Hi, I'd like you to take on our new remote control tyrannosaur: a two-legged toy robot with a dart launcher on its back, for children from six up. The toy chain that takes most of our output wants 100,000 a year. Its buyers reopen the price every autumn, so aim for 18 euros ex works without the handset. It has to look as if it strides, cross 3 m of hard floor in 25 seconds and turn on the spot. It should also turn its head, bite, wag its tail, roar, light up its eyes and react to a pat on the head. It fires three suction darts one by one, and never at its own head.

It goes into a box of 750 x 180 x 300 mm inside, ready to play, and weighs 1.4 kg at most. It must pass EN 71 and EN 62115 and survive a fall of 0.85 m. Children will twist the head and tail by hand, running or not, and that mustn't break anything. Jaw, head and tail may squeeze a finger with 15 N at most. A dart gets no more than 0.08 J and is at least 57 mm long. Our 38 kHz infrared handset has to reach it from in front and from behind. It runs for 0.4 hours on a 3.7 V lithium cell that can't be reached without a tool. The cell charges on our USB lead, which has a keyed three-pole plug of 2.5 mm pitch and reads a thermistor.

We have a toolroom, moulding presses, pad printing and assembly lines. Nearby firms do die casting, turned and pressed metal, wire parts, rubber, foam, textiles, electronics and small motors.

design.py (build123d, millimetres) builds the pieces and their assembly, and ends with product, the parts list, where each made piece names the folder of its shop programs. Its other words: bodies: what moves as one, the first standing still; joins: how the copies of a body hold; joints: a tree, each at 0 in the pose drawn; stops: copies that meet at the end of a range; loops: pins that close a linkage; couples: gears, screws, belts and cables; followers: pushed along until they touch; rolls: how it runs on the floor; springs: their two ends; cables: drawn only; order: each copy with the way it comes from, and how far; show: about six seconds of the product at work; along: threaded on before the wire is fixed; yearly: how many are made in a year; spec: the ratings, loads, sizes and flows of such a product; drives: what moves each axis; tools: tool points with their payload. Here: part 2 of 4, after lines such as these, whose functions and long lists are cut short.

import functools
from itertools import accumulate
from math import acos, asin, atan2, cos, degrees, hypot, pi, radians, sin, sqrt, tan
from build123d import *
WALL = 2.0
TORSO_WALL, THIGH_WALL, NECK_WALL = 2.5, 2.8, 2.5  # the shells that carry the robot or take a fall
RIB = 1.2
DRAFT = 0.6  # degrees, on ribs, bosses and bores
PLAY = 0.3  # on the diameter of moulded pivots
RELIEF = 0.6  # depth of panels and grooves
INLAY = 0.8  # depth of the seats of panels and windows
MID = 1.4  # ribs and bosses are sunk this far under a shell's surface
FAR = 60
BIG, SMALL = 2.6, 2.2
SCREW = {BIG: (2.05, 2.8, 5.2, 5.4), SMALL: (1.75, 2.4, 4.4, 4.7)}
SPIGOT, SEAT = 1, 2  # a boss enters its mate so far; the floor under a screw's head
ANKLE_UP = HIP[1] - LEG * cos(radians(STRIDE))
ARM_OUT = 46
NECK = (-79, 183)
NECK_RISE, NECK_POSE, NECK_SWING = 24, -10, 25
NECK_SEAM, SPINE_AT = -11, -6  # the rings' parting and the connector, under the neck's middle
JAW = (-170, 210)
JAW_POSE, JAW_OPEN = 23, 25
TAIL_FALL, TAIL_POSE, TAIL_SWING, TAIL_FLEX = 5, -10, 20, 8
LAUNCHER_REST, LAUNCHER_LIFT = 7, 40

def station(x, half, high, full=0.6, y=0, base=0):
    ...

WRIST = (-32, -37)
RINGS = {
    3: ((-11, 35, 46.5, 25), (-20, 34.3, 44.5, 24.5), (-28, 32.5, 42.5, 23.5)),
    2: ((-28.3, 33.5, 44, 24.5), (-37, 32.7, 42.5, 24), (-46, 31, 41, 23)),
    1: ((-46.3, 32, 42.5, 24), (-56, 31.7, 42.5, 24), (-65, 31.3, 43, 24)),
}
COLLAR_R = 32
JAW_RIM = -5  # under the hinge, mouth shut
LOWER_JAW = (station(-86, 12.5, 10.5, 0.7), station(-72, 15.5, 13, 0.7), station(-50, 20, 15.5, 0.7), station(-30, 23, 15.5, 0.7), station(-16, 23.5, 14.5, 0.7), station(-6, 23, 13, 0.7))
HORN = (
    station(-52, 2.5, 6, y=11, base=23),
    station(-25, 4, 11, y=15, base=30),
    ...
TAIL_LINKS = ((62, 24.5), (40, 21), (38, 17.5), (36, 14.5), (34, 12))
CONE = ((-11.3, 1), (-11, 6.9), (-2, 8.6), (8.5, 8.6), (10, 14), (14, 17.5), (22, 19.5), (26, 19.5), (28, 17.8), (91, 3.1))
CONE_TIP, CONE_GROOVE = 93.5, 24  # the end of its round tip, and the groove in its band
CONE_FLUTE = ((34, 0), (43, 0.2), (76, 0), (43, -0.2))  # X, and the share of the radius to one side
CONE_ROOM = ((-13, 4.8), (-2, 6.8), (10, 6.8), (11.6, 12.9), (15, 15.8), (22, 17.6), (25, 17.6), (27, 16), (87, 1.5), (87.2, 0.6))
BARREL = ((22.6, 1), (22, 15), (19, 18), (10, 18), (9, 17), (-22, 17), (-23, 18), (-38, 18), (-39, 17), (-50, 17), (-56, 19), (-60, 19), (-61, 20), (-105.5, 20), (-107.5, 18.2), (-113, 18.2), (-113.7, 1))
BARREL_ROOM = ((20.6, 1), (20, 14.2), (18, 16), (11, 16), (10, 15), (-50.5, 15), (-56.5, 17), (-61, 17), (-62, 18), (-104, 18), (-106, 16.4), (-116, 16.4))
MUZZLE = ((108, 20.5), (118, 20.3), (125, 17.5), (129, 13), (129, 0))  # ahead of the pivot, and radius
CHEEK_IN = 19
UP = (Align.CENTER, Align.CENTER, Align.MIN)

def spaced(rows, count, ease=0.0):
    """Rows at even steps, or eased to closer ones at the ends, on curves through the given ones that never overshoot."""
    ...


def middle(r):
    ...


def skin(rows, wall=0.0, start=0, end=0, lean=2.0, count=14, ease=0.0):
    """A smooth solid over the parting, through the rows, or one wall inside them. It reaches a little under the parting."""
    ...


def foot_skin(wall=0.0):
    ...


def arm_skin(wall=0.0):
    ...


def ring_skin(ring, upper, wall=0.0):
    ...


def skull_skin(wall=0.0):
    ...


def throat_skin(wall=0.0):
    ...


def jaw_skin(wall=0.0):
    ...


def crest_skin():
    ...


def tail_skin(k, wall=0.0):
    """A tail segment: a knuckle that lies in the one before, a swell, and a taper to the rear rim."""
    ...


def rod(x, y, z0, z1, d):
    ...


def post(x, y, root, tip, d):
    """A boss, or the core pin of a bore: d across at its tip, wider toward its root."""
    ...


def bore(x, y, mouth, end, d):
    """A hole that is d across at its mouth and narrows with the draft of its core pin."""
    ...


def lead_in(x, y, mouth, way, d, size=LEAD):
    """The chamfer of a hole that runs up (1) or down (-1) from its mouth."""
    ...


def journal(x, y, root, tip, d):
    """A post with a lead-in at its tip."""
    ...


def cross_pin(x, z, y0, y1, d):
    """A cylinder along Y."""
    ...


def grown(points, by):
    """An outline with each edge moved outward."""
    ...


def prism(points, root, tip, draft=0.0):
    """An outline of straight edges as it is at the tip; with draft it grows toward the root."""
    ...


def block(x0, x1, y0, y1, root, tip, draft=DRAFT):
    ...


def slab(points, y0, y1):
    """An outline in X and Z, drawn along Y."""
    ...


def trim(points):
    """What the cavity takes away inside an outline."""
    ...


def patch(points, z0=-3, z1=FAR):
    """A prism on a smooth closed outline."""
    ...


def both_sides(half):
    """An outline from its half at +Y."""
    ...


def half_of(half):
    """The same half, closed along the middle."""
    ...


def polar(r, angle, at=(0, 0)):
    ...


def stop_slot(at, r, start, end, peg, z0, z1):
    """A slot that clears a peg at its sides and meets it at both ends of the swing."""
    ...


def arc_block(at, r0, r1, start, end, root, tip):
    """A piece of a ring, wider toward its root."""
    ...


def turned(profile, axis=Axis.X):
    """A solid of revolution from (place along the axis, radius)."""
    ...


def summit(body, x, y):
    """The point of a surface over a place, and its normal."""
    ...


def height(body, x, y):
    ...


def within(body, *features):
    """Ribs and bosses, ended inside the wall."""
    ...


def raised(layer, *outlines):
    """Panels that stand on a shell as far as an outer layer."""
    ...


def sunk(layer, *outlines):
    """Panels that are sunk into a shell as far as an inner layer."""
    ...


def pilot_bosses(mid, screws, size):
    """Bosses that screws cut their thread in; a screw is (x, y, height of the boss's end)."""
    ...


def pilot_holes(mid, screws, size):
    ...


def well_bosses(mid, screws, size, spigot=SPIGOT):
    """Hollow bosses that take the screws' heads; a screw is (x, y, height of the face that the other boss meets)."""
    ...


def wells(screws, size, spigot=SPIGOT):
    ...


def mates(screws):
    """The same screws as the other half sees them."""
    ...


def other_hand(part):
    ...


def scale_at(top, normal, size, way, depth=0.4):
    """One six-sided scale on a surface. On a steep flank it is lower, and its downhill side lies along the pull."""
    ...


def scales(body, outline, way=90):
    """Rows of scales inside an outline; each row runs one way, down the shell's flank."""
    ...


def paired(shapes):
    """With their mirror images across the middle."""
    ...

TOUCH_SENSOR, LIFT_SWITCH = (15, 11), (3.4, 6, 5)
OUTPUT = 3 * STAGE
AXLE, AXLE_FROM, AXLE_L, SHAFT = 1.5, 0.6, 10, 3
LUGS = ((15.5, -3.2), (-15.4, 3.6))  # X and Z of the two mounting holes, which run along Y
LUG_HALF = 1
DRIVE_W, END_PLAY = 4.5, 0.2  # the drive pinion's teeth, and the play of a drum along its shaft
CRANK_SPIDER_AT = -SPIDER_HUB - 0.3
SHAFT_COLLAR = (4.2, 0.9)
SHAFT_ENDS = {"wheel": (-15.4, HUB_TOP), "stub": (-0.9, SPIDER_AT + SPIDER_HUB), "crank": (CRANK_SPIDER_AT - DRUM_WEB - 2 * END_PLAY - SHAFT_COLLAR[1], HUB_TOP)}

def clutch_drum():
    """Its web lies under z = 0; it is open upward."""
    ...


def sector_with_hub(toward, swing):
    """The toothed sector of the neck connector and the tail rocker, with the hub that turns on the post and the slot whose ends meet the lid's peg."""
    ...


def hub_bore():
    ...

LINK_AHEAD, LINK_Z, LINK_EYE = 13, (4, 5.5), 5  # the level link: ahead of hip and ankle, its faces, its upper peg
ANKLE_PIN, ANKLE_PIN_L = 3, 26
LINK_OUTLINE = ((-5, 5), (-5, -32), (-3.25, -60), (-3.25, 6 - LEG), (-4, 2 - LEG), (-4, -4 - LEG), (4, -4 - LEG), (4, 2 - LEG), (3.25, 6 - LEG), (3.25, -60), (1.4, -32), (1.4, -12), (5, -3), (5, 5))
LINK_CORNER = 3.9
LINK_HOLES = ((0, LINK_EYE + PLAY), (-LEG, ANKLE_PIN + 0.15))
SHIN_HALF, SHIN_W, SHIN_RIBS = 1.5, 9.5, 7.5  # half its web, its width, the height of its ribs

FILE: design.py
def make_level_link():
    with BuildPart() as link:
        with BuildSketch() as blank:
            Polygon(*LINK_OUTLINE, align=None)
            fillet(blank.vertices(), LINK_CORNER)
            for y, d in LINK_HOLES:
                with Locations((0, y)):
                    Circle(d / 2, mode=Mode.SUBTRACT)
        extrude(amount=LINK_Z[1] - LINK_Z[0])
    return link.part


# ---------------------------------------------------------------- feet, from the floor under the ankle
TOE, HEEL, SOLE = -56, 34.5, (2.4, 4)
BOOT_TOP = ((-35, 69), (-8, 69), (7.5, 52), (16, 50), (16, 80), (-35, 80))
FOOT_SCREWS = ((-23.5, 47, SPIGOT), (-48.5, 22, SPIGOT))
SOLE_SCREWS, SOLE_SEAT, SOLE_PAD = ((-46, 16), (28.5, 12.5)), 4.5, 6.1  # X and distance from the middle, on both sides; the heads lie in wells
SOLE_RIB = 8.5  # top of the ribs that carry the gearbox's posts
FOOT_PAD = ((-18, 3), (31, 3), (31, 19), (26, 23), (-8, 23), (-18, 18))
TOE_CAP = ((-64, 3), (-34, 3), (-36, 16), (-40, 27), (-46, 34), (-64, 34))
FOOT_DISC = (-18, 13, 14)
FOOT_STRIPES = (((-36, 45), (-24, 39), (-16, 29), (-26, 24.5), (-42, 35)), ((6, 25), (36, 25), (36, 33), (15, 33)))
# The drive wheels carry half the weight, which they need to steer; the idler runs under the toe's wall, in a slot of the claws
WHEEL_AT, WHEEL_D, WHEEL_W, WHEEL_OFF, RIM_D = 6.5, 28, 9, -4.4, 23
IDLER_AT, IDLER_D, IDLER_W, IDLER_PIN, IDLER_PIN_L = -54, 11, 5, 2, 10
IDLER_SLOT = (IDLER_AT - IDLER_D / 2 - 0.6, IDLER_PIN_L / 2 + 0.4)  # its front and half its width
FOOT_BOX = Pos(WHEEL_AT - OUTPUT, WHEEL_D / 2, 7.5)
SOLE_OUTLINE = ((-67, 8), (-63, 17), (-55, 22.5), (-45, 25.5), (-30, 26.5), (15, 26.5), (27, 24.5), (HEEL, 17), (HEEL, 8), (42, 7), (44, 3))
CLAW = (
    station(-30, 5, 12, base=8),
    station(-36, 5.6, 11, base=9.5),
    station(-43, 5, 8.5, base=9),
    station(-49, 3.5, 6, base=5.8),
    station(-54, 1, 1.8, base=2),
)
CLAW_PIVOT, CLAW_FAN = -31, 19  # the claws fan out from this X
TOE_BLOCK = (station(-68, 12, 10, 0.65), station(-63, 17, 15, 0.7), station(TOE - 0.2, 19.5, 18.5, 0.7))
SPUR_BLOCK = (station(-44, 5, 14, 0.6), station(-40, 7, 17.5, 0.65), station(-HEEL - 0.2, 8, 19, 0.7))
# Claws and spur sit on a peg of the sole; each has a neck that passes under the boot's wall and spreads behind it
CLAW_PEGS, CLAW_PEG, CLAW_NECKS, CLAW_NECK_TOP = (-63.2, 39), (3.4, 7), (8.8, 4.3), 11.8
TOE_ANCHOR = ((TOE - 1.5, CLAW_NECKS[0]), (TOE + 2.5, CLAW_NECKS[0]), (TOE + 2.5, 12), (TOE + 5.7, 12))
SPUR_ANCHOR = ((-HEEL - 1.5, CLAW_NECKS[1]), (2.5 - HEEL, CLAW_NECKS[1]), (2.5 - HEEL, 7.5), (5.7 - HEEL, 7.5))


def sole_pins():
    """The pilot holes of the sole's screws and the room for its wells, which side cores make."""
    return [cross_pin(x, out, -20, SOLE_PAD + 6, SCREW[SMALL][0]).fuse(cross_pin(x, out, -20, SOLE_PAD, SCREW[SMALL][3] + 2.2)) for x, out in SOLE_SCREWS]


def claw_notches():
    return [block(x0, x1, 0, CLAW_NECK_TOP + 0.2, -1, half + 0.25) for (x0, x1), half in zip(((TOE - 1, TOE + 3.5), (HEEL - 3.5, HEEL + 1)), CLAW_NECKS)]


@functools.cache
def foot_half():
    mid = foot_skin(MID)
    with BuildPart() as half:
        add(foot_skin())
        add(raised(foot_skin(-RELIEF), post(0, ANKLE_UP, 0, 30, 21).cut(post(0, ANKLE_UP, 31, -1, 15)), post(0, ANKLE_UP, 0, 30, 10), prism(TOE_CAP, 0, 30, DRAFT)))
        add(raised(foot_skin(-1.4), prism(FOOT_PAD, 0, 30, DRAFT)))
        add(post(*FOOT_DISC[:2], 20, 28.6, FOOT_DISC[2]))
        add(sunk(foot_skin(RELIEF), *(trim(stripe) for stripe in FOOT_STRIPES)), mode=Mode.SUBTRACT)
        add(block(TOE + 0.4, HEEL - 0.4, SOLE[1] + 0.4, 80, 0, 38), mode=Mode.INTERSECT)
        add(foot_room(WALL), mode=Mode.SUBTRACT)
        add([trim(BOOT_TOP), *claw_notches()], mode=Mode.SUBTRACT)
        add(within(mid, *(block(x - 3, x + 3.6, SOLE_PAD + 0.1, SOLE_PAD + 5.2, FAR, out - 3) for x, out in SOLE_SCREWS)))
        add(sole_pins(), mode=Mode.SUBTRACT)
    return half.part


def foot_room(wall):
    return foot_skin(wall).intersect(block(TOE + 0.4 + wall, HEEL - 0.4 - wall, -5, 80, -3, 38)).solids()[0]


def foot_shell(outer):
    """The ankle pin carries the shin, the pin ahead of it the level link."""
    mid = foot_skin(MID)
    pins = ((0, SHIN_RIBS + 0.45 if outer else SHIN_HALF + 0.15), (-LINK_AHEAD, LINK_Z[1] + 0.15 if outer else 0.15 - LINK_Z[0]))
    with BuildPart() as shell:
        add(foot_half())
        add(within(mid, *(post(x, ANKLE_UP, FAR, z, 5.8) for x, z in pins)))
        for x, z in pins:
            add([post(x, ANKLE_UP, z - 1, ANKLE_PIN_L / 2 + 0.2, ANKLE_PIN + 0.02), lead_in(x, ANKLE_UP, z, 1, ANKLE_PIN + 0.2)], mode=Mode.SUBTRACT)
        if outer:
            add(pilot_bosses(mid, mates(FOOT_SCREWS), SMALL))
            add(within(mid, Pos(*FOOT_SCREWS[1][:2]) * Rot(0, 0, 115) * block(0, 8, -1.7, 1.7, FAR, 0.1)))  # web to the toe's wall
            add(pilot_holes(mid, mates(FOOT_SCREWS), SMALL), mode=Mode.SUBTRACT)
        else:
            add(well_bosses(mid, FOOT_SCREWS, SMALL))
            add(wells(FOOT_SCREWS, SMALL), mode=Mode.SUBTRACT)
    return shell.part


@functools.cache
def make_left_foot():
    return foot_shell(True)


def make_right_foot():
    return other_hand(make_left_foot())


@functools.cache
def make_right_foot_back():
    return foot_shell(False)


def make_left_foot_back():
    return other_hand(make_right_foot_back())


def lug_places(box):
    """Where a gearbox's two lugs lie."""
    return [(box * Pos(x, 0, z)).position for x, z in LUGS]


def idler_pin_hole():
    return cross_pin(IDLER_AT, IDLER_D / 2, -IDLER_SLOT[1], FAR, IDLER_PIN - 0.03)


def sole_screws():
    return [(x, way * out) for x, out in SOLE_SCREWS for way in (1, -1)]


def make_sole():
    lugs = [(p.X, -p.Z) for p in lug_places(FOOT_BOX)]
    with BuildPart() as sole:
        with BuildSketch(Plane.XY.offset(SOLE[0])) as plate:
            Polygon(*both_sides(SOLE_OUTLINE)[::-1], align=None)
            fillet(plate.vertices(), 3)
            with Locations((WHEEL_AT, -WHEEL_OFF)):
                Rectangle(21.6, WHEEL_W + 2, mode=Mode.SUBTRACT)
            with Locations((IDLER_AT, 0)):
                Rectangle(IDLER_D + 0.8, IDLER_W + 0.6, mode=Mode.SUBTRACT)
        extrude(amount=SOLE[1] - SOLE[0])
        add([post(x, y, SOLE[0] + 0.5, SOLE_PAD - 0.1, SCREW[SMALL][3] + 1.9) for x, y in sole_screws()] + [journal(x, 0, SOLE[0] + 0.5, SOLE[1] + CLAW_PEG[1], CLAW_PEG[0]) for x in CLAW_PEGS])
        (rear, rear_y), (front, _) = lugs
        ribs = ((-40, 17, -23, -21.7), (-40, 17, 21.7, 23), (front - 0.6, front + 0.6, -22, 22), (rear - 0.6, rear + 0.6, rear_y, 22), (rear, 27, rear_y - 0.7, rear_y + 0.7))
        add([block(*rib, SOLE[0] + 0.5, SOLE_RIB) for rib in ribs])
        add([post(x, y, SOLE[0], WHEEL_D / 2 - LUG_HALF - 0.1, SCREW[SMALL][2]) for x, y in lugs])
        add([block(IDLER_AT - 3, IDLER_AT + 3, y - 1.1, y + 1.1, SOLE[0], IDLER_D / 2 + 3) for y in (-IDLER_W / 2 - 1.5, IDLER_W / 2 + 1.5)])
        add([bore(x, y, WHEEL_D / 2 - LUG_HALF, SOLE[1], SCREW[SMALL][0] + 0.05) for x, y in lugs], mode=Mode.SUBTRACT)
        add([hole for x, y in sole_screws() for hole in (rod(x, y, 0, SOLE_PAD, SCREW[SMALL][1]), rod(x, y, 0, SOLE_SEAT, SCREW[SMALL][3]))], mode=Mode.SUBTRACT)
        add(idler_pin_hole(), mode=Mode.SUBTRACT)
    return sole.part


def spoked_wheel(d, width, hole, floor):
    """Rim, web and hub, from z = 0 up; the bore runs down to the floor, on which a shaft stops."""
    with BuildPart() as wheel:
        add(post(0, 0, 0, width, d - 2 * width * tan(radians(DRAFT))))
        add(post(0, 0, width + 1, WALL, d - 3.6), mode=Mode.SUBTRACT)
        add(post(0, 0, 1, width, hole + 3.2))
        add([rod(0, 0, floor, floor + 6, hole), post(0, 0, width + 1, floor + 6, hole + 0.05), lead_in(0, 0, width, -1, hole + 0.1)], mode=Mode.SUBTRACT)
    return wheel.part


def make_wheel():
    return spoked_wheel(RIM_D, WHEEL_W, SHAFT - 0.05, (FOOT_BOX * Pos(0, 0, SHAFT_ENDS["wheel"][0])).position.Z - WHEEL_OFF + WHEEL_W / 2)


def make_idler():
    return spoked_wheel(IDLER_D, IDLER_W, IDLER_PIN + 0.1, -1)


def make_tyre():
    """Its bore is stretched over the rim."""
    with BuildPart() as tyre:
        Cylinder(WHEEL_D / 2, WHEEL_W, align=UP)
        fillet(tyre.edges().filter_by(GeomType.CIRCLE), 1)
        add(post(0, 0, 0, WHEEL_W, 0.97 * RIM_D - 2 * WHEEL_W * tan(radians(DRAFT))), mode=Mode.SUBTRACT)
    return tyre.part


def claw_skin():
    return skin(CLAW, lean=4, count=7)


TOE_CLAWS = [Pos(CLAW_PIVOT - 2 * (not fan), 0, 0.4 * (not fan)) * Rot(0, 0, fan) for fan in (-CLAW_FAN, 0, CLAW_FAN)]
SPUR_CLAWS = [Pos(-8.3, 0, 0.5)]


def claw_block(rows):
    return Pos(0, 0, SOLE[1]) * skin(rows, lean=4, count=5)


def claws(rows, places, anchor, peg, pockets):
    """Claws on a block that stands on the sole."""
    with BuildPart() as piece:
        add(claw_block(rows))
        add(block(-FAR * 2, 0, -30, 30, 0, SOLE[1], 0), mode=Mode.SUBTRACT)
        for at in places:
            add(at * claw_skin())
        add(prism(both_sides(anchor), SOLE[1], CLAW_NECK_TOP, DRAFT))
        add([*pockets, post(peg, 0, SOLE[1] - 1, SOLE[1] + CLAW_PEG[1] + 0.5, CLAW_PEG[0] + 0.05)], mode=Mode.SUBTRACT)
    return piece.part


def idler_slot():
    front, half = IDLER_SLOT
    return block(front, IDLER_AT + IDLER_D / 2, -half, half, SOLE[1] - 1, CLAW_NECK_TOP + 0.2)


def make_toe_claws():
    return claws(TOE_BLOCK, TOE_CLAWS, TOE_ANCHOR, CLAW_PEGS[0], [idler_slot(), *(block(-63.5, -58.5, way * (IDLER_SLOT[1] + WALL), way * 11, SOLE[1] - 1, SOLE[1] + 9, 2) for way in (1, -1))])


def make_heel_spur():
    return claws(SPUR_BLOCK, SPUR_CLAWS, SPUR_ANCHOR, -CLAW_PEGS[1], [])


# ---------------------------------------------------------------- arms, from the shoulder
ARM_SCREWS = ((-2, -46, SPIGOT), (4.5, -17, SPIGOT))
ARM_STRIPE = ((-7.5, 4), (-3.5, 4), (-1.5, -6), (4, -19), (6, -28), (2.5, -28), (-1, -18), (-6.5, -6))
ARM_SCALES, ARM_SCALE = ((-5.5, 2.5), (-4, -6), (1.5, -18.5), (4, -26.5)), 2.8  # the line of the stripe's scales, and their size
SHOULDER_PAD, SHOULDER_BOSS = 30, 3.4  # the torso's seat from its middle, and its thickness
STUB, STUB_COLLAR, WAVE = 6, 16.5, 0.6  # pivots that are set by hand: journal, collar, and the room of the wave washer
STOP_FROM_AXIS, STOP_H = 4.6, 2  # their stop lugs
ARM_STOPS, ARM_STOP_R, ARM_STOP_HALF = (-90, 90), 7.4, 20  # places, reach and half angle of the lugs
HAND_LEAN, HAND_ROOT, TRUNNION = 14, 2.9, 3.6
FINGER = (station(3, 2.2, 5), station(8, 4.4, 7), station(16, 5.6, 7.8), station(27, 4.6, 6.2), station(36, 3, 4.2))
THUMB = (station(1, 2.4, 4.5), station(8, 4.4, 6.4), station(17, 3.8, 5.4), station(25, 2.6, 3.8))


def stop_lug(angle, half, reach, z):
    return arc_block((0, 0), STOP_FROM_AXIS, reach, angle - half, angle + half, z - 1, z + STOP_H)


def lug_track(at, start, end, half, reach, mouth, floor):
    """The blind slot in which a stop lug swings from one angle to another."""
    return arc_block(at, STOP_FROM_AXIS - 0.25, reach + 0.25, start - half - 0.2, end + half + 0.2, mouth, floor)


def wrist_slot():
    return block(WRIST[0] - 12, WRIST[0] + 6.5, WRIST[1] - 12, WRIST[1] + 12, -1, HAND_ROOT + 0.2)


@functools.cache
def arm_half():
    with BuildPart() as half:
        add(arm_skin())
        add(arm_skin(WALL), mode=Mode.SUBTRACT)
        split(bisect_by=Plane.XY)
        add(within(arm_skin(MID), post(*WRIST, FAR, 1, 9.5)))
        add(wrist_slot(), mode=Mode.SUBTRACT)
        add(prism([polar((TRUNNION + 0.2) / sqrt(2), 45 + HAND_LEAN + 90 * k, WRIST) for k in range(4)], 0, 5.6), mode=Mode.SUBTRACT)
    return half.part


@functools.cache
def make_left_arm():
    with BuildPart() as arm:
        add(arm_half())
        add(sunk(arm_skin(RELIEF), patch(ARM_STRIPE)), mode=Mode.SUBTRACT)
        add(pilot_bosses(arm_skin(MID), mates(ARM_SCREWS), SMALL))
        add(pilot_holes(arm_skin(MID), mates(ARM_SCREWS), SMALL), mode=Mode.SUBTRACT)
        line = Wire.make_polygon(ARM_SCALES, close=False)
        add([scale_at(*summit(arm_skin(RELIEF), *tuple(line @ (k / 8))[:2]), ARM_SCALE, 20) for k in range(9)])
    return arm.part


def make_right_arm():
    return other_hand(make_left_arm())


@functools.cache
def make_right_arm_back():
    collar = ARM_OUT - SHOULDER_PAD
    with BuildPart() as back:
        add(arm_half())
        add(post(0, 0, 3, collar, STUB_COLLAR).cut(arm_skin(MID)))
        add(turned(((5, STUB_COLLAR / 2 - WALL + 0.2), (collar - WALL, STUB_COLLAR / 2 - WALL - 0.1)), Axis.Z), mode=Mode.SUBTRACT)
        add([post(0, 0, collar - 1, collar + SHOULDER_BOSS + WAVE, STUB), post(0, 0, collar - 1, 10, SCREW[BIG][2])])
        add([stop_lug(a, ARM_STOP_HALF, ARM_STOP_R, collar) for a in ARM_STOPS])
        add(bore(0, 0, collar + SHOULDER_BOSS + WAVE, 11.5, SCREW[BIG][0] + 0.05), mode=Mode.SUBTRACT)
        add(well_bosses(arm_skin(MID), ARM_SCREWS, SMALL))
        add(wells(ARM_SCREWS, SMALL), mode=Mode.SUBTRACT)
    return back.part


def make_left_arm_back():
    return other_hand(make_right_arm_back())


@functools.cache
def make_left_hand():
    """X runs along the fingers, the palm lies on z = 0."""
    with BuildPart() as hand:
        add(skin((station(-6, HAND_ROOT, 6.6, 0.8), station(4, HAND_ROOT, 7.6, 0.8), station(18, HAND_ROOT, 6, 0.8)), start=5, count=10, ease=0.6))
        add(Rot(0, 0, -15) * Pos(6, 0.6, 0) * skin(FINGER, end=3, count=14, ease=0.6))
        add(Pos(3.6, -0.2, -0.2) * Rot(0, 0, 9) * skin(FINGER, end=3, count=14, ease=0.6))
        add(Pos(10.5, 0, -0.1) * Rot(0, 0, 61) * skin(THUMB, end=2.5, count=12, ease=0.6))
        split(bisect_by=Plane.XY)
        add(block(-TRUNNION / 2, TRUNNION / 2, -5.4, 5.4, 0, TRUNNION))
    return hand.part


def make_right_hand():
    return other_hand(make_left_hand())


# ---------------------------------------------------------------- neck, from its pivot
SPINE_HALF = 1.5
RING_SCREWS = {3: (-20, 27), 2: (-37, 25.5), 1: (-55.5, 24.6)}  # X, and distance from the middle
COLLAR_SCREWS = (-7, 17)
COLLAR_FRONT = -14
TAB_FROM, TAB_L = -59, 25  # the connector's fork, which carries the head
SPINE_RIB, SPINE_RIB_AT, SPINE_RIB_H = 2, 8.7, 13  # two ribs run from the hub to the ends of the fork
MAGNET_AT = polar(13, 52)  # it comes up to the reed switch only in the last degrees of the swing to the right
HEAD_ON_NECK = (Pos(*NECK) * Rot(0, 0, -NECK_RISE) * Rot(-90, 0, 0)).inverse() * Pos(*JAW) * Rot(-90, 0, 0)
TAB_Z = (HEAD_ON_NECK.inverse() * Pos(TAB_FROM, 0, SPINE_AT)).position.Z  # the fork's height in the head
TAB_SCREWS, TAB_OUT = (14.5, 25.5), 13  # X in the head, and distance from the middle


def ring_screws(ring, upper):
    x, y = RING_SCREWS[ring]
    over = SPINE_AT - NECK_SEAM
    return [(x, way * y, SPINE_HALF + (over if upper else -over)) for way in (1, -1)]


def throat_gap():
    return skin((station(-70, 27.2, 18.6), station(-60, 27.2, 18.6)), count=2)


def neck_ring(ring, upper):
    mid, screws = ring_skin(ring, upper, MID), ring_screws(ring, upper)
    rear, front, half = RINGS[ring][0][0], RINGS[ring][-1][0], RINGS[ring][1][1]
    panel = ((front + 2.5, half - 13), (front + 4.5, half - 7.5), (rear - 2.5, half - 6.5))
    with BuildPart() as shell:
        add(ring_skin(ring, upper))
        add(ring_skin(ring, upper, NECK_WALL), mode=Mode.SUBTRACT)
        if ring == 1 and not upper:  # a lip closes the gap to the throat
            add(within(mid, block(front + 0.6, front + 2, -40, 40, 30, 0).cut(throat_gap())))
        split(bisect_by=Plane.XY)
        if upper:
            add(sunk(ring_skin(ring, upper, RELIEF), trim(both_sides(panel))), mode=Mode.SUBTRACT)
            add(pilot_bosses(mid, screws, SMALL))
            add(pilot_holes(mid, screws, SMALL), mode=Mode.SUBTRACT)
            add(paired(scales(ring_skin(ring, upper, RELIEF), half_of(panel))))
        else:
            add(well_bosses(mid, screws, SMALL, 0))
            add(wells(screws, SMALL, 0), mode=Mode.SUBTRACT)
    return shell.part


def make_upper_ring_1():
    return neck_ring(1, True)


def make_lower_ring_1():
    return neck_ring(1, False)


def make_upper_ring_2():
    return neck_ring(2, True)


def make_lower_ring_2():
    return neck_ring(2, False)


def make_upper_ring_3():
    return neck_ring(3, True)


def make_lower_ring_3():
    return neck_ring(3, False)


def collar_screws(upper):
    return [(COLLAR_SCREWS[0], way * COLLAR_SCREWS[1], SPINE_HALF + (SPINE_AT if upper else -SPINE_AT)) for way in (1, -1)]


def collar_ball(wall=0.0):
    return Rot(0, 90, 0) * Solid.make_sphere(COLLAR_R - wall)


def collar_half(upper):
    """Part of a ball, cut back behind so that it stays in the torso's opening through the whole swing."""
    mid, screws = collar_ball(MID), collar_screws(upper)
    with BuildPart() as half:
        add(collar_ball())
        add(collar_ball(WALL), mode=Mode.SUBTRACT)
        split(bisect_by=Plane.XY)
        add(trim(both_sides(((5, 0), (20, 36), (40, 36)))), mode=Mode.SUBTRACT)
        add(trim(both_sides(((COLLAR_FRONT, 36), (-40, 36)))), mode=Mode.SUBTRACT)
        if upper:
            add(well_bosses(mid, screws, SMALL, 0))
            add(wells(screws, SMALL, 0), mode=Mode.SUBTRACT)
        else:
            add(pilot_bosses(mid, screws, SMALL))
            add(pilot_holes(mid, screws, SMALL), mode=Mode.SUBTRACT)
    return half.part


def make_upper_collar():
    return collar_half(True)


def make_lower_collar():
    return collar_half(False)


def fork_place():
    return Pos(TAB_FROM, 0, 0) * Rot(0, -NECK_RISE, 0)


def fork_screws():
    return [(x, way * TAB_OUT) for x in TAB_SCREWS for way in (1, -1)]


def make_neck_connector():
    wings, inner, outer = (*RING_SCREWS.values(), COLLAR_SCREWS), SPINE_RIB_AT - SPINE_RIB / 2, SPINE_RIB_AT + SPINE_RIB / 2
    toe, crown = ((p.X, p.Z) for p in ((fork_place() * Pos(2 - TAB_L, 0, z)).position for z in (0, SPINE_HALF + 1)))
    with BuildPart() as spine:
        add(sector_with_hub(0, NECK_SWING))
        with BuildSketch(Plane.XY.offset(-SPINE_HALF)):
            Polygon(*both_sides(((TAB_FROM, outer + 0.8), (-1, outer + 0.8)))[::-1], align=None)
            for x, y in wings:
                with Locations((x, 0)):
                    SlotCenterToCenter(2 * y, 6.6, rotation=90)
            with Locations((TAB_FROM + 2, 0)):
                Rectangle(4, 36)
            with Locations(*[(x, way * y) for x, y in wings for way in (1, -1)]):
                Circle(SCREW[SMALL][1] / 2, mode=Mode.SUBTRACT)
        extrude(amount=2 * SPINE_HALF)
        add(paired([fork_place() * block(-TAB_L, 0.6, inner - 0.5, TAB_OUT + 4.5, -SPINE_HALF, SPINE_HALF, 1)]))
        rib = prism(((TAB_FROM - TAB_L, inner), (-40, inner), (-1, 3), (-1, 3 + SPINE_RIB), (-40, outer), (TAB_FROM - TAB_L, outer)), -12, SPINE_RIB_H, DRAFT)
        add(paired(rib.intersect(slab((toe, (TAB_FROM, 0), (2, 0), (2, 20), (TAB_FROM + 6, 20), (crown[0] + 1.1, crown[1])), -20, 20)).solids()))
        for x, y in fork_screws():
            hole = (HEAD_ON_NECK * Pos(x, 0, TAB_Z)).position.X
            add(block(hole - 2, hole + 2, y - BIG / 2 - 0.05, y + BIG / 2 + 0.05, 2, -16), mode=Mode.SUBTRACT)
        add([*hub_bore(), rod(*MAGNET_AT, -2, 0.5, 2.9)], mode=Mode.SUBTRACT)
    return spine.part


# ---------------------------------------------------------------- head, from the jaw's hinge
CAP_PAD, CAP_OUT, CAP_PIN, CAP_PIN_L = 23, 30, 2.5, 65  # the pad of a hinge cap, its face from the middle, and the pin through both
HEAD_SCREWS = ((11, 22.4, SPIGOT), (11, -22.4, SPIGOT))
PALATE_SCREWS, PALATE = ((-70, 0), (-40, 0)), (1.5, 3.2)
NOSE_CAP = -81.5  # the raised nose ends at this X
BROW = ((3, 22), (10, 23.4), (18, 25.2), (24, 26), (25, 30), (19, 27.7), (10, 25.4), (3, 23.4))  # the ridge that runs down behind the eye
GULLET = (-28, 15.5, 14)  # the wall that closes the back of the mouth: X, half width, depth
CREST_SCALES = ((-75, 0), (10, 0), (10, 12), (-20, 12), (-50, 8.5), (-75, 8.5))
CREST_STUDS, CREST_STUD = (-55, -29, 9), (5.6, 7)  # barbed studs that are pulled through the skull: X, neck and head
TOUCH_AT = (-14, 0, 41)  # the touch sensor lies in the crest, 2.5 under its surface
JAW_BOX = Pos(-12, -7, 12.5) * Rot(90, 0, 0)
CRANK, CRANK_POSE, JAW_EYE, LINK_PEG = 7, 32, (19, -9), 2.5  # the jaw's crank and its angle, and the eye of the jaw's lever
JAW_LEVER, JAW_LINK_W = (0.2, 2.2), 2  # the lever's faces, and the link beside it
JAW_THRUST_AT, JAW_THRUST = 1.6, 22.7  # the throat's two ribs that guide the jaw's cheeks: X, and their edge from the middle
EYES = {side: Pos(-42, -21.3 * side, 18) * Rot(0, 0, -10.5 * side) * Rot(80 * side, 0, 0) * Rot(0, 0, 9.5 * side) for side in (1, -1)}  # Z looks out
EYE = EYES[1]
EYE_OUTLINE = ((-37, 2.6), (-18, 5), (10, 7.6), (24, 7.2), (35, 4.5), (44, -2), (47, -10), (38, -6.5), (29, -8), (-5, -6.5), (-37, -2))
EYE_BOARD, EYE_BOARD_Z, EYE_PEGS = ((-20.6, 3), (19.1, 5.9)), (-4.8, -4), (-18.2, 17)
EYE_SOCKETS = (9.5, -0.5)  # on the back of each eye board
UPPER_TEETH = ((-76, 9.6), (-66, 12.7), (-56, 15.3), (-47, 17.2))
LOWER_TEETH = ((-79.5, 3.4), (-70, 9.8), (-60.5, 12), (-51.5, 14.2), (-42.5, 15.6), (-34, 16.5))
TOOTH = (4.2, 1.2, 7)  # across its root and its tip, and its length; the tips stop the jaw as it shuts
JAW_SCREWS = ((-62, 0), (-38, 0))
JAW_ARM = ((-29.6, 0.1), (-29, -6), (-26, -9), (-18, -9), (-10, -6.5), (-4, -8.5), (0, -9.5), (3.2, -8.2), (4.5, -5), (4.7, 0.1))


def cap_boss(x, out, wall=0.0):
    """The round pad of a side cap, half of it in each shell."""
    return cross_pin(x, 0, -FAR, FAR, CAP_PAD - 2 * wall).intersect(block(x - 20, x + 20, wall - out + 0.3, out - 0.3 - wall, -0.4 - wall / 2, 14, 1.2)).solids()[0]


def cap_pin_notch(x):
    return cross_pin(x, 0, -FAR, FAR, CAP_PIN + 0.05)


def make_hinge_cap():
    with BuildPart() as cap:
        with BuildSketch(Plane.XZ):
            with BuildLine():
                Polyline((0, 4), (0, 0), (9, 0), (9, 0.8), (8.4, 1.4), (6, 1.4))
                TangentArc((0, 4), (6, 1.4), tangent=(1, 0))
            make_face()
        revolve()
        add(rod(0, 0, 0, 2.6, CAP_PIN - 0.04), mode=Mode.SUBTRACT)
    return cap.part


def from_the_side(points, more):
    """What a side core on the left cheek takes away, round these points of the eye."""
    return slab(grown([(p.X, p.Z) for p in ((EYE * Pos(*point)).position for point in points)], more), -4, -FAR)


def eye_seat(more=0.0):
    return from_the_side([(x, y, height(EYE.inverse() * skull_skin(), x, y) - INLAY / 2) for x, y in EYE_OUTLINE], more)


def eye_opening():
    return from_the_side([(x, y, EYE_BOARD_Z[1]) for x, y in both_sides(EYE_BOARD)], 0.5)


def lip_notch():
    return slab(((-42, -1), (-37, 5), (-17, 2.5), (-12.5, -1)), -FAR, FAR)


def crest_studs():
    """Each stud's neck, and its head, which lies against the inside of the skull."""
    room, studs = skull_skin(NECK_WALL + 0.05), []
    for x in CREST_STUDS:
        z = round(min(height(room, x + way * CREST_STUD[1] / 2, 0.01) for way in (1, -1)), 1)
        head = Pos(x, 0) * turned(((z - 3.6, CREST_STUD[0] / 2 - 0.6), (z - 1.2, CREST_STUD[1] / 2), (z + 6, CREST_STUD[1] / 2)), Axis.Z)
        root = max(height(skull_skin(), x + way * CREST_STUD[0] / 2, 0.01) for way in (1, -1)) + 0.3
        studs += [rod(x, 0, z - 1, root, CREST_STUD[0]), *head.intersect(room).solids()]
    return studs


def make_skull():
    mid = skull_skin(MID)
    screws = [*mates(HEAD_SCREWS), *((x, y, PALATE[1]) for x, y in PALATE_SCREWS), *((p.X, p.Y, p.Z + LUG_HALF + 0.1) for p in lug_places(JAW_BOX))]
    with BuildPart() as skull:
        add([skull_skin(), cap_boss(0, CAP_OUT)])
        add(raised(skull_skin(-RELIEF), block(-95, NOSE_CAP, -20, 20, -0.4, 24), *paired([prism(BROW, -0.4, 34, DRAFT)])))
        add(skull_skin(NECK_WALL), mode=Mode.SUBTRACT)
        add(cap_boss(0, CAP_OUT, WALL), mode=Mode.SUBTRACT)
        split(bisect_by=Plane.XY)
        add(trim(both_sides(((43, 6), (41, 17), (34, 24), (31, 32), (55, 32)))), mode=Mode.SUBTRACT)
        add(sunk(skull_skin(INLAY), *paired([eye_seat()])), mode=Mode.SUBTRACT)
        add([*paired([eye_opening()]), lip_notch(), cap_pin_notch(0)], mode=Mode.SUBTRACT)
        add(pilot_bosses(mid, screws, SMALL))
        add(pilot_holes(mid, screws, SMALL), mode=Mode.SUBTRACT)
        add([rod(x, 0, 20, 45, CREST_STUD[0] + 0.1) for x in CREST_STUDS] + [block(TOUCH_AT[0] + 2, TOUCH_AT[0] + 6.2, -3.4, 3.4, 30, 45, 0)], mode=Mode.SUBTRACT)  # and a hole for the touch sensor's plug
    return skull.part


@functools.cache
def make_left_eye():
    with BuildPart() as window:
        add(prism(grown(EYE_OUTLINE, -0.4), -11, 9))
        add(EYE.inverse() * skull_skin(-0.45), mode=Mode.INTERSECT)
        add(EYE.inverse() * skull_skin(INLAY), mode=Mode.SUBTRACT)
        add([post(x, 0, 3, EYE_BOARD_Z[1], 3.2).intersect(EYE.inverse() * skull_skin(0.2)).solids()[0] for x in EYE_PEGS])
        add([rod(x, 0, EYE_BOARD_Z[0] - 0.6, EYE_BOARD_Z[1], 1.7) for x in EYE_PEGS])
    return window.part


def make_right_eye():
    return other_hand(make_left_eye())


def make_eye_board():
    with BuildPart() as board:
        with BuildSketch():
            Polygon(*both_sides(EYE_BOARD)[::-1], align=None)
            with Locations(*[(x, 0) for x in EYE_PEGS]):
                Circle(0.9, mode=Mode.SUBTRACT)
        extrude(amount=EYE_BOARD_Z[1] - EYE_BOARD_Z[0])
    return board.part


def horn_skin(way):
    return skin(tuple(station(r[0], (r[3] - r[1]) / 2, r[4], r[5], way * (r[1] + r[3]) / 2, r[7]) for r in HORN), count=24, ease=0.6)


def make_crest():
    ridge = [scale_at(*summit(horn_skin(1), *tuple(middle(r))[:2]), 3.6, 0, 1.9) for r in spaced(HORN, 24)[3:18]]
    with BuildPart() as crest:
        add(crest_skin())
        add([horn_skin(1), horn_skin(-1)])
        add(paired(ridge + scales(crest_skin(), CREST_SCALES)))
        add(skull_skin(-0.05), mode=Mode.SUBTRACT)
        add(crest_studs())
        add(Pos(*TOUCH_AT) * block(*(way * (size / 2 + 0.2) for size in TOUCH_SENSOR for way in (-1, 1)), -8, 0.05), mode=Mode.SUBTRACT)
    return crest.part


def toothed_plate(outline, thickness, places, screws):
    """A plate with a row of teeth on each side; the teeth point up."""
    with BuildPart() as plate:
        with BuildSketch() as sketch:
            Polygon(*both_sides(outline)[::-1], align=None)
            fillet(sketch.vertices(), 2)
            with Locations(*screws):
                Circle(SCREW[SMALL][1] / 2, mode=Mode.SUBTRACT)
        extrude(amount=-thickness)
        with Locations(*both_sides(places)):
            Cone(TOOTH[0] / 2, TOOTH[1] / 2, TOOTH[2], align=UP)
    return plate.part


def make_palate():
    with BuildPart() as palate:
        add(toothed_plate(((-85, 5), (-80, 10.8), (-60, 17), (-42, 20.4), (-33, 20.4), (GULLET[0] + 1.8, 18.4)), PALATE[1] - PALATE[0], UPPER_TEETH, PALATE_SCREWS))
        add(block(GULLET[0], GULLET[0] + RIB, -GULLET[1], GULLET[1], -0.5, GULLET[2]))
    return palate.part


def make_tooth_insert():
    return toothed_plate(((-82.6, 3.5), (-79, 7.7), (-72, 12), (-50, 17), (-36, 19.1), (-30.5, 19.1)), 1.6, LOWER_TEETH, JAW_SCREWS)

def make_throat():
    """Drawn upside down."""
    mid, forks = throat_skin(MID), [(x, y, SPINE_HALF - TAB_Z) for x, y in fork_screws()]
    with BuildPart() as throat:
        add([throat_skin(), cap_boss(0, CAP_OUT)])
        add(throat_skin(WALL), mode=Mode.SUBTRACT)
        add(cap_boss(0, CAP_OUT, WALL), mode=Mode.SUBTRACT)
        split(bisect_by=Plane.XY)
        add(trim(both_sides(((-1.5, 6), (-3.5, 17), (-7, 23), (-14.5, 25), (-15.5, 32), (-30, 32)))), mode=Mode.SUBTRACT)
        add(trim(both_sides(((29.5, 16), (31, 32), (45, 32)))), mode=Mode.SUBTRACT)
        add(cap_pin_notch(0), mode=Mode.SUBTRACT)
        add(well_bosses(mid, HEAD_SCREWS, SMALL) + pilot_bosses(mid, forks, BIG))
        add(within(mid, *paired([block(*TAB_SCREWS, TAB_OUT - 0.6, TAB_OUT + 0.6, FAR, SPINE_HALF - TAB_Z + 0.3)])))  # webs between the fork's bosses
        guide = block(JAW_THRUST_AT, JAW_THRUST_AT + RIB, JAW_THRUST, CAP_OUT, FAR, 0.2)
        guide = guide.chamfer(0.8, None, [guide.edges().group_by(Axis.Z)[0].sort_by(Axis.Y)[0]])  # lead-in
        add(paired([*within(mid, guide), *guide.intersect(cap_boss(0, CAP_OUT, WALL / 2)).solids()]))  # they hold the jaw between them
        keeper = JAW_LEVER[1] + JAW_LINK_W + 0.9
        add(within(mid, block(17, 25, -keeper - 1.4, -keeper, FAR, -12)))  # keeps the jaw's link on its eyes
        add(wells(HEAD_SCREWS, SMALL) + pilot_holes(mid, forks, BIG), mode=Mode.SUBTRACT)
    return throat.part


def jaw_pins():
    """The hinge's two holes and the lever's eye, which side cores make."""
    return [cross_pin(0, JAW_RIM, 19.5, FAR, CAP_PIN + 0.2), cross_pin(0, JAW_RIM, -FAR, -19.5, CAP_PIN + 0.2), cross_pin(JAW_EYE[0], JAW_RIM - JAW_EYE[1], -JAW_LEVER[1] - 0.6, FAR, LINK_PEG + 0.2)]


def make_jaw():
    """Drawn upside down, its rim on z = 0."""
    mid, end = jaw_skin(MID), LOWER_JAW[-1][0]
    screws = [(x, y, 2.1) for x, y in JAW_SCREWS]
    with BuildPart() as jaw:
        add(jaw_skin())
        add(jaw_skin(WALL), mode=Mode.SUBTRACT)
        split(bisect_by=Plane.XY)
        for y in (-21.2, 21.2):  # cheeks and hinge eyes
            add(block(-31, 6, y - 1.1, y + 1.1, 0, -10).intersect(slab(JAW_ARM, -30, 30)))
            add(within(mid, block(-29.7, end + 0.2, y - 1.25, y + 1.25, FAR, 0)))
        add(within(mid, block(-22, end - 0.4, 0.05 - JAW_LEVER[1], -0.05 - JAW_LEVER[0], FAR, 0)))
        add(block(end - 1, 23, -JAW_LEVER[1], -JAW_LEVER[0], 0, 14).intersect(slab(((end - 2, -1), (end - 2, 12), (20, 7.4), (22.2, 5.5), (22.5, -1)), -10, 10)))  # lever
        add(pilot_bosses(mid, screws, SMALL))
        add(pilot_holes(mid, screws, SMALL) + jaw_pins(), mode=Mode.SUBTRACT)
        add(paired(scales(jaw_skin(), ((-82, 0), (-10, 0), (-10, 26), (-58, 26), (-70, 13.8), (-82, 13.8)))))  # they end where the flank stands along the pull
    return jaw.part


def make_jaw_crank():
    """A clutch drum with an eye on its back; it turns on the shoulder of the crank shaft."""
    face = JAW_BOX.position.Y - CRANK_SPIDER_AT + END_PLAY - JAW_LEVER[1]
    with BuildPart() as crank:
        add(clutch_drum())
        add(post(CRANK, 0, -0.5, face, 5.4))
        add([rod(0, 0, -2, 1, SHAFT_COLLAR[0] + 0.15), bore(CRANK, 0, face, face + 3.1, LINK_PEG + 0.25)], mode=Mode.SUBTRACT)
    return crank.part


# The link's two pegs as the jaw stands, in the frame of the jaw's gearbox
CRANK_PIN = Vector(*polar(CRANK, CRANK_POSE, (OUTPUT, 0)))
LEVER_PIN = Vector(*tuple((JAW_BOX.inverse() * Rot(0, -JAW_POSE, 0) * Pos(JAW_EYE[0], 0, JAW_EYE[1])).position)[:2])
JAW_LINK = (LEVER_PIN - CRANK_PIN).length


def make_jaw_link():
    with BuildPart() as link:
        with BuildSketch():
            with Locations((JAW_LINK / 2, 0)):
                SlotCenterToCenter(JAW_LINK, 5)
        extrude(amount=-JAW_LINK_W)
        with Locations((0, 0), (JAW_LINK, 0)):
            Cylinder(LINK_PEG / 2, 3, align=UP)
    return link.part


# ---------------------------------------------------------------- tail, each segment from its pivot
TAIL_PIN, TAIL_STOP, TAIL_STOP_AT = 3.5, 3.6, 7.3  # pivot peg, stop peg, and their distance
TAIL_SCREWS = [((37, 14, SPIGOT), (37, -14, SPIGOT))] + [((16, 0, SPIGOT),)] * 4
TAIL_DOWEL = 7  # a peg here lines the halves up
TAIL_CAP, TAIL_CAP_OUT, TAIL_CAP_PIN_L = 46, 27, 58
SOCKET = (12, 28)  # the two bulkheads that hold the rocker's plug
PLUG_W, PLUG_H, BARB = 8.1, 4, 0.7  # half sizes of the plug
BLADE, BLADE_H = (2.4, 4.4), 8  # the two upright blades between its prongs, which carry the tail
TAIL_STUD = (23, 5, 1.2)  # a dome on each flank of the second and third segment: X, radius and height
CONE_SCREWS = ((19, 0, SPIGOT), (56, 0, SPIGOT))


def in_wall(room):
    """A body of revolution a little outside a room."""
    return turned([(s, r + 0.7 * bool(r)) for s, r in room])


def ring_groove(x, r):
    """A V round a body of revolution."""
    return Solid.revolve(Face(Wire.make_polygon([(x, 0, RELIEF - r), (x + 2 * RELIEF, 0, -r - RELIEF), (x - 2 * RELIEF, 0, -r - RELIEF)])), 360, Axis.X)


def knuckle_top(k):
    return height(tail_skin(k) if k < len(TAIL_LINKS) else turned(CONE), 0, 0.01)


def knuckle_holes():
    return [rod(0, 0, 0, FAR, TAIL_PIN + PLAY), stop_slot((0, 0), TAIL_STOP_AT, 180 - TAIL_FLEX, 180 + TAIL_FLEX, TAIL_STOP + 0.06, 0, FAR)]


@functools.cache
def tail_half(k):
    length, mid, knuckle = TAIL_LINKS[k][0], tail_skin(k, MID), knuckle_top(k + 1)
    with BuildPart() as half:
        add([tail_skin(k), cap_boss(TAIL_CAP, TAIL_CAP_OUT)] if k == 0 else tail_skin(k))
        if k in (1, 2):
            x, r, proud = TAIL_STUD
            with Locations(*[(x, way * (height(tail_skin(k), x, 0.01) + proud - r)) for way in (1, -1)]):
                Sphere(r)
        add(tail_skin(k, WALL), mode=Mode.SUBTRACT)
        if k == 0:
            add(cap_boss(TAIL_CAP, TAIL_CAP_OUT, WALL), mode=Mode.SUBTRACT)
        split(bisect_by=Plane.XY)
        add(within(mid, post(length, 0, FAR, knuckle + 0.15, 6), post(length - TAIL_STOP_AT, 0, FAR, knuckle - 2.8, TAIL_STOP)))
        add(rod(length, 0, knuckle - 2.4, knuckle + 0.5, TAIL_PIN))
        if k == 0:
            add(within(mid, *(block(x, x + RIB, -FAR, FAR, FAR, 0) for x in (SOCKET[0], SOCKET[1] - RIB))))
            add([block(SOCKET[0] - 2, SOCKET[1] + 2, -wide - 0.1, wide + 0.1, -1, high + 0.1) for wide, high in ((PLUG_W, PLUG_H), (BLADE[1] + 0.05, BLADE_H))], mode=Mode.SUBTRACT)
            add([trim(both_sides(((-1, 0), (-11.8, 30), (-30, 30)))), cap_pin_notch(TAIL_CAP)], mode=Mode.SUBTRACT)
        else:
            add(knuckle_holes(), mode=Mode.SUBTRACT)
    return half.part


def tail_upper(k):
    length, rear = TAIL_LINKS[k]
    mid, screws = tail_skin(k, MID), mates(TAIL_SCREWS[k])
    panel = ((28 if k == 0 else 18, rear * 0.82), (length + 1, rear * 0.5))
    with BuildPart() as upper:
        add(tail_half(k))
        add(sunk(tail_skin(k, RELIEF), trim(both_sides(panel))), mode=Mode.SUBTRACT)
        add(pilot_bosses(mid, screws, SMALL) + (within(mid, post(TAIL_DOWEL, 0, FAR, -3, 2.4)) if k else []))
        add(pilot_holes(mid, screws, SMALL), mode=Mode.SUBTRACT)
        add(paired(scales(tail_skin(k, RELIEF), half_of(panel))))
    return upper.part


def tail_lower(k):
    mid = tail_skin(k, MID)
    with BuildPart() as lower:
        add(tail_half(k))
        add(well_bosses(mid, TAIL_SCREWS[k], SMALL) + (within(mid, post(TAIL_DOWEL, 0, FAR, 0, 4.6)) if k else []))
        add(wells(TAIL_SCREWS[k], SMALL) + ([bore(TAIL_DOWEL, 0, 0, height(mid, TAIL_DOWEL, 0.01) - 1, 2.65)] if k else []), mode=Mode.SUBTRACT)
    return lower.part


def make_upper_tail_1():
    return tail_upper(0)


def make_lower_tail_1():
    return tail_lower(0)


def make_upper_tail_2():
    return tail_upper(1)


def make_lower_tail_2():
    return tail_lower(1)


def make_upper_tail_3():
    return tail_upper(2)


def make_lower_tail_3():
    return tail_lower(2)


def make_upper_tail_4():
    return tail_upper(3)


def make_lower_tail_4():
    return tail_lower(3)


def make_upper_tail_5():
    return tail_upper(4)


def make_lower_tail_5():
    return tail_lower(4)


def cone_body():
    with BuildPart() as body:
        with BuildSketch(Plane.XZ):
            with BuildLine():
                flank = Polyline((CONE_TIP, 0), (CONE[0][0], 0), *((x, -r) for x, r in CONE))
                TangentArc((CONE_TIP, 0), flank @ 1, tangent=(0, -1))
            make_face()
        revolve(axis=Axis.X)
    return body.part


def cone_half(upper):
    mid, (x0, r0), (x1, r1) = in_wall(CONE_ROOM), *CONE[-2:]
    flutes = [[(x, (lane + side) * (r0 + (r1 - r0) * (x - x0) / (x1 - x0))) for x, side in CONE_FLUTE] for lane in (-0.65, 0, 0.65) if upper or lane]
    with BuildPart() as half:
        add(cone_body())
        add(sunk(turned([(s, r - RELIEF) for s, r in CONE[4:9]]), *(trim(((14.5, 0.85 * y - 2), (21.5, y - 2.5), (21.5, y + 2.5), (14.5, 0.85 * y + 2))) for y in (-12, -4.5, 4.5, 12) if upper or abs(y) > 5)), mode=Mode.SUBTRACT)  # dimples
        add(sunk(turned([(s, r - RELIEF) for s, r in CONE[-2:]]), *(trim(flute) for flute in flutes)), mode=Mode.SUBTRACT)
        add([turned(CONE_ROOM), ring_groove(CONE_GROOVE, CONE[6][1])], mode=Mode.SUBTRACT)
        split(bisect_by=Plane.XY)
        add(knuckle_holes(), mode=Mode.SUBTRACT)
        if upper:
            add(pilot_bosses(mid, mates(CONE_SCREWS), SMALL))
            add(pilot_holes(mid, mates(CONE_SCREWS), SMALL), mode=Mode.SUBTRACT)
        else:
            add(well_bosses(mid, CONE_SCREWS, SMALL))
            add(wells(CONE_SCREWS, SMALL), mode=Mode.SUBTRACT)
    return half.part


def make_upper_cone():
    return cone_half(True)


def make_lower_cone():
    return cone_half(False)


def make_tail_rocker():
    """A sector ahead of the pivot; behind it two blades that grow from the hub, and two barbed prongs, on which the tail clicks."""
    shoulder, catch = SOCKET[0] - 0.4, SOCKET[1] + 0.4
    prong = ((shoulder - 1, PLUG_W - 2), (catch + 4, PLUG_W - 2), (catch + 4, PLUG_W - 0.6), (catch + 0.6, PLUG_W + BARB), (catch, PLUG_W + BARB), (catch, PLUG_W - 0.1), (shoulder - 1, PLUG_W - 0.1))
    outlines = (both_sides(((shoulder - 3, 11), (shoulder, 11))), prong, [(x, -y) for x, y in prong])
    end = ((shoulder, BLADE_H), (catch + 0.5, BLADE_H), (catch + 3, BLADE_H - 2.5), (catch + 3.2, -1))
    sides = {1: ((1.5, -1), (2, 12), (6.5, 12), *end), -1: ((7, -1), (7.3, BLADE_H), *end[1:])}
    with BuildPart() as rocker:
        add(sector_with_hub(180, TAIL_SWING))
        add(prism(both_sides(((1, 14), (shoulder - 1, 10), (shoulder - 1, BLADE[0] + 1), (catch + 2, BLADE[0] + 1))), -1.5, 1.5))
        for way in (1, -1):
            add([prism(outline, 0, way * PLUG_H, DRAFT) for outline in outlines])
            add(paired(block(0, 40, *BLADE, 0, way * 13).intersect(slab([(x, way * z) for x, z in sides[way]], 0, 10)).solids()))
        add(hub_bore(), mode=Mode.SUBTRACT)
    return rocker.part


# ---------------------------------------------------------------- launcher
# Shells in side view from the pivot; what lies inside stands on the barrel's axis, z ahead of the pivot.
BORES, BORE_R = (90, 210, 330), 8
DART_D, DART_L, DART_TAIL, GROOVE_D = 4, 74, 69, 2.8
PLATE_R, BLOCK_FROM, STOP_FROM, LATCH_FROM, BREECH_FROM, PLATE = 17.8, 38, 68, 74, 77, 2
PLATE_SCREWS = [polar(12.5, a + 60) for a in BORES]
LATCH = (3, 11, 3.5, 1.3)  # its foot and its back from the axis, half its width, and its lift
LATCH_EARS, LATCH_SEAT, LATCH_NOTCH = 10.2, 14.9, 1.25  # where its ears begin, the seat of its spring, and half the spring's notch
LATCH_AT = LATCH_FROM + 0.55
PLUNGER_NOSE, PLUNGER_HEAD = 18, 2  # the nose stays in the stop plate's guide when it is cocked
MUZZLE_KEY = 0.8  # half the rib that clocks the muzzle in a notch of the shells
LIFT_R, LIFT_POSE, LIFT_FREE = 9.7, -53, 25  # the lift switch's distance and angle from the pivot, and the lift at which the middle of its stem reaches the slope; the stem's edge does so at 21 degrees, and the darts clear the horns from about 20
CAM_R, CAM_NOSE, CAM_POSE = 2.2, 1.3, 30  # radius of hub and nose, and the angle at which it rests
GEAR_MOTOR_AT = 27.5
INDEX_AT, INDEX_H, INDEX_R = GEAR_MOTOR_AT + 1.8, 2.8, 4.8  # the arm whose magnet marks each turn of the cam
CAM_REED = (-30.5, -10.25)
BARREL_SCREWS = ((12, 0, SPIGOT), (-33.5, 11.5, SPIGOT), (-56, -13.3, SPIGOT), (-101, -14.5, SPIGOT))
CHEEK_BOSS = 3.4
PIVOT_DRUM, BARREL_GROOVE = (28, CHEEK_IN - RELIEF), -103.3  # the drum across the pivot and the height of its face, and the groove behind the muzzle
TILT_STOP_R, TILT_STOP_HALF = 8.4, 30  # reach and half angle of the stop lug, under the pivot
LIFT_AT = Rot(0, 0, LIFT_POSE) * Pos(LIFT_R, 0, PIVOT_DRUM[1] - WALL - 0.05)  # the lift switch lies against the inside of the drum's face


def pivot_drum(wall=0.0):
    return post(0, 0, 1 - wall, PIVOT_DRUM[1] - wall, PIVOT_DRUM[0] - 2 * wall)


@functools.cache
def barrel_mid():
    return in_wall(BARREL_ROOM).fuse(pivot_drum(MID))


def barrel_notches():
    """For the wires, and for the muzzle's key."""
    return [block(-10, -4.5, -20, -12, -1, 1.6), block(-116, -MUZZLE[0][0] - 1, 12, 22, -1, MUZZLE_KEY + 0.08)]


@functools.cache
def barrel_half():
    mid = barrel_mid()
    ribs = [block(-x - RIB / 2, -x + RIB / 2, -25, 25, 25, 0) for x in (STOP_FROM - PLATE - 0.95, BREECH_FROM + PLATE + 0.95)]
    with BuildPart() as half:
        add(turned(BARREL))
        add(sunk(turned(((10, 18 - RELIEF), (20, 18 - RELIEF))), *(trim(((13, y - 1.5), (18.4, y - 1.5), (18.4, y + 1.5), (13, y + 1.5))) for y in (-14, -9, 9, 14))), mode=Mode.SUBTRACT)  # flutes of the rear cap
        add([pivot_drum(), post(0, 0, 10, CHEEK_IN, STUB_COLLAR + 1)])
        add(sunk(turned(((-64, 20 - RELIEF), (-104, 20 - RELIEF))), *(trim(((-101, y0), (-66, y0), (-66, y1), (-101, y1))) for y0, y1 in ((-16, -11), (-8.5, -1.2), (1.2, 8.5), (11, 16)))), mode=Mode.SUBTRACT)
        add(sunk(turned(((-22, 18 - RELIEF), (-40, 18 - RELIEF))), *(trim(((-36, y - 2), (-26, y - 2), (-26, y + 2), (-36, y + 2))) for y in (-10, -3, 4))), mode=Mode.SUBTRACT)
        add([turned(BARREL_ROOM), pivot_drum(WALL), ring_groove(BARREL_GROOVE, 20)], mode=Mode.SUBTRACT)
        split(bisect_by=Plane.XY)
        add(within(mid, *(rib.cut(turned(((0, 15.5), (-90, 15.5)))) for rib in ribs), block(-BREECH_FROM - 2.5, 2.5 - STOP_FROM, -0.6, 0.6, 25, 16.5)))  # groove and key for the plates
        cradle = [block(x, x + RIB, -25, 25, 25, 0).cut(block(x - 2, x + 3, -6.05, 6.05, -1, 5.05), block(x - 2, x + 3, -13, -9.5, -1, 1.6)) for x in (-24, -12)]
        stops = [block(-GEAR_MOTOR_AT - 0.15 - RIB, -GEAR_MOTOR_AT - 0.15, -5, 5, 25, 2.9), block(-2.3, 0, -2, 2, 25, 0)]
        add(within(mid, *cradle, *stops))
        add([post(0, 0, CHEEK_IN - 1, CHEEK_IN + CHEEK_BOSS + WAVE, STUB), post(0, 0, CHEEK_IN - 1, 13, SCREW[BIG][2])])
        add(stop_lug(LAUNCHER_REST + LAUNCHER_LIFT / 2 - 90, TILT_STOP_HALF, TILT_STOP_R, CHEEK_IN))
        add([bore(0, 0, CHEEK_IN + CHEEK_BOSS + WAVE, 14.5, SCREW[BIG][0] + 0.05), *barrel_notches()], mode=Mode.SUBTRACT)
    return half.part


def make_left_barrel():
    with BuildPart() as shell:
        add(barrel_half())
        add(well_bosses(barrel_mid(), BARREL_SCREWS, SMALL))
        add(within(barrel_mid(), block(CAM_REED[0] - 4.5, CAM_REED[0] + 4.5, CAM_REED[1] - 0.7, CAM_REED[1] + 0.7, 25, 2.5)))  # seat of the reed switch
        add([*wells(BARREL_SCREWS, SMALL), rod(*polar(LIFT_R, LIFT_POSE), 15, 20, 1.6)], mode=Mode.SUBTRACT)  # and a hole for the lift switch's stem
    return shell.part


def make_right_barrel():
    mid = barrel_mid()
    with BuildPart() as shell:
        add(barrel_half())
        add(pilot_bosses(mid, mates(BARREL_SCREWS), SMALL))
        add(pilot_holes(mid, mates(BARREL_SCREWS), SMALL), mode=Mode.SUBTRACT)
        mirror(about=Plane.XZ, mode=Mode.REPLACE)
    return shell.part


def make_muzzle():
    rear, face = MUZZLE[0][0], MUZZLE[-1][0]
    with BuildPart() as muzzle:
        add(turned(MUZZLE, Axis.Z))
        with PolarLocations(0, 12):
            add(slab(((19.5, rear + 3), (19.4, 118), (16.7, 125), (16.7, face), (22, face), (22, rear + 3)), -3, 3).intersect(block(15, 23, -2, 2, face + 1, rear)), mode=Mode.SUBTRACT)  # flutes
        add(turned(((rear - 1, 18.35), (113.5, 18.22), (117.5, 18.1), (124, 15.6), (face - WALL, 12.2)), Axis.Z), mode=Mode.SUBTRACT)
        add(block(-MUZZLE_KEY, MUZZLE_KEY, 16.4, 19, face - 1, rear + 1.5, 0.5).intersect(turned([(s, r - 0.7) for s, r in MUZZLE[:-1]], Axis.Z)))
        for angle in BORES:
            add([post(*polar(BORE_R, angle), face - 1, 115, DART_D + 2.8), rod(*polar(BORE_R, angle), face - 1, face + 1, DART_D + 3.4)])
            add(post(*polar(BORE_R, angle), 114, face + 1.1, DART_D + PLAY), mode=Mode.SUBTRACT)
    return muzzle.part


def keyed_disc(z, bores, screws, centre):
    """A plate of the firing stack, notched for the shells' keys."""
    with BuildSketch(Plane.XY.offset(z)) as disc:
        Circle(PLATE_R)
        with PolarLocations(PLATE_R, 2):
            Rectangle(3, 1.6, mode=Mode.SUBTRACT)
        for places, d in (([polar(BORE_R, a) for a in BORES], bores), (PLATE_SCREWS, screws), ([(0, 0)], centre)):
            if d:
                with Locations(*places):
                    Circle(d / 2, mode=Mode.SUBTRACT)
    return disc.sketch


def make_spring_block():
    with BuildPart() as spring_block:
        extrude(keyed_disc(STOP_FROM - PLATE, 0, 0, 5.4), PLATE)
        add([post(*polar(BORE_R, a), STOP_FROM - 1, BLOCK_FROM, 7.8) for a in BORES] + [post(x, y, STOP_FROM - 1, STOP_FROM - 8, SCREW[SMALL][2]) for x, y in PLATE_SCREWS])
        add([post(*polar(BORE_R, a), STOP_FROM + 1, BLOCK_FROM + 2, 5.4) for a in BORES] + [bore(x, y, STOP_FROM, STOP_FROM - 6.8, SCREW[SMALL][0] + 0.05) for x, y in PLATE_SCREWS], mode=Mode.SUBTRACT)
    return spring_block.part


def make_stop_plate():
    """The latches slide on its front; behind it stand a guide for each plunger and a spacer for each screw."""
    with BuildPart() as plate:
        extrude(keyed_disc(LATCH_FROM - PLATE, 0, 0, 5.4), PLATE)
        add([post(*polar(BORE_R, a), LATCH_FROM - 1, STOP_FROM, 7.2) for a in BORES] + [post(x, y, LATCH_FROM - 1, STOP_FROM, 4.8) for x, y in PLATE_SCREWS])
        guide = turned(((STOP_FROM - 1, 1.55), (STOP_FROM + 1.4, 1.55), (STOP_FROM + 2.4, DART_D / 2 + 0.15), (LATCH_FROM + 1, DART_D / 2 + 0.2)), Axis.Z)
        add([Pos(*polar(BORE_R, a)) * guide for a in BORES] + [post(x, y, LATCH_FROM + 1, STOP_FROM - 0.1, SCREW[SMALL][1]) for x, y in PLATE_SCREWS], mode=Mode.SUBTRACT)
    return plate.part
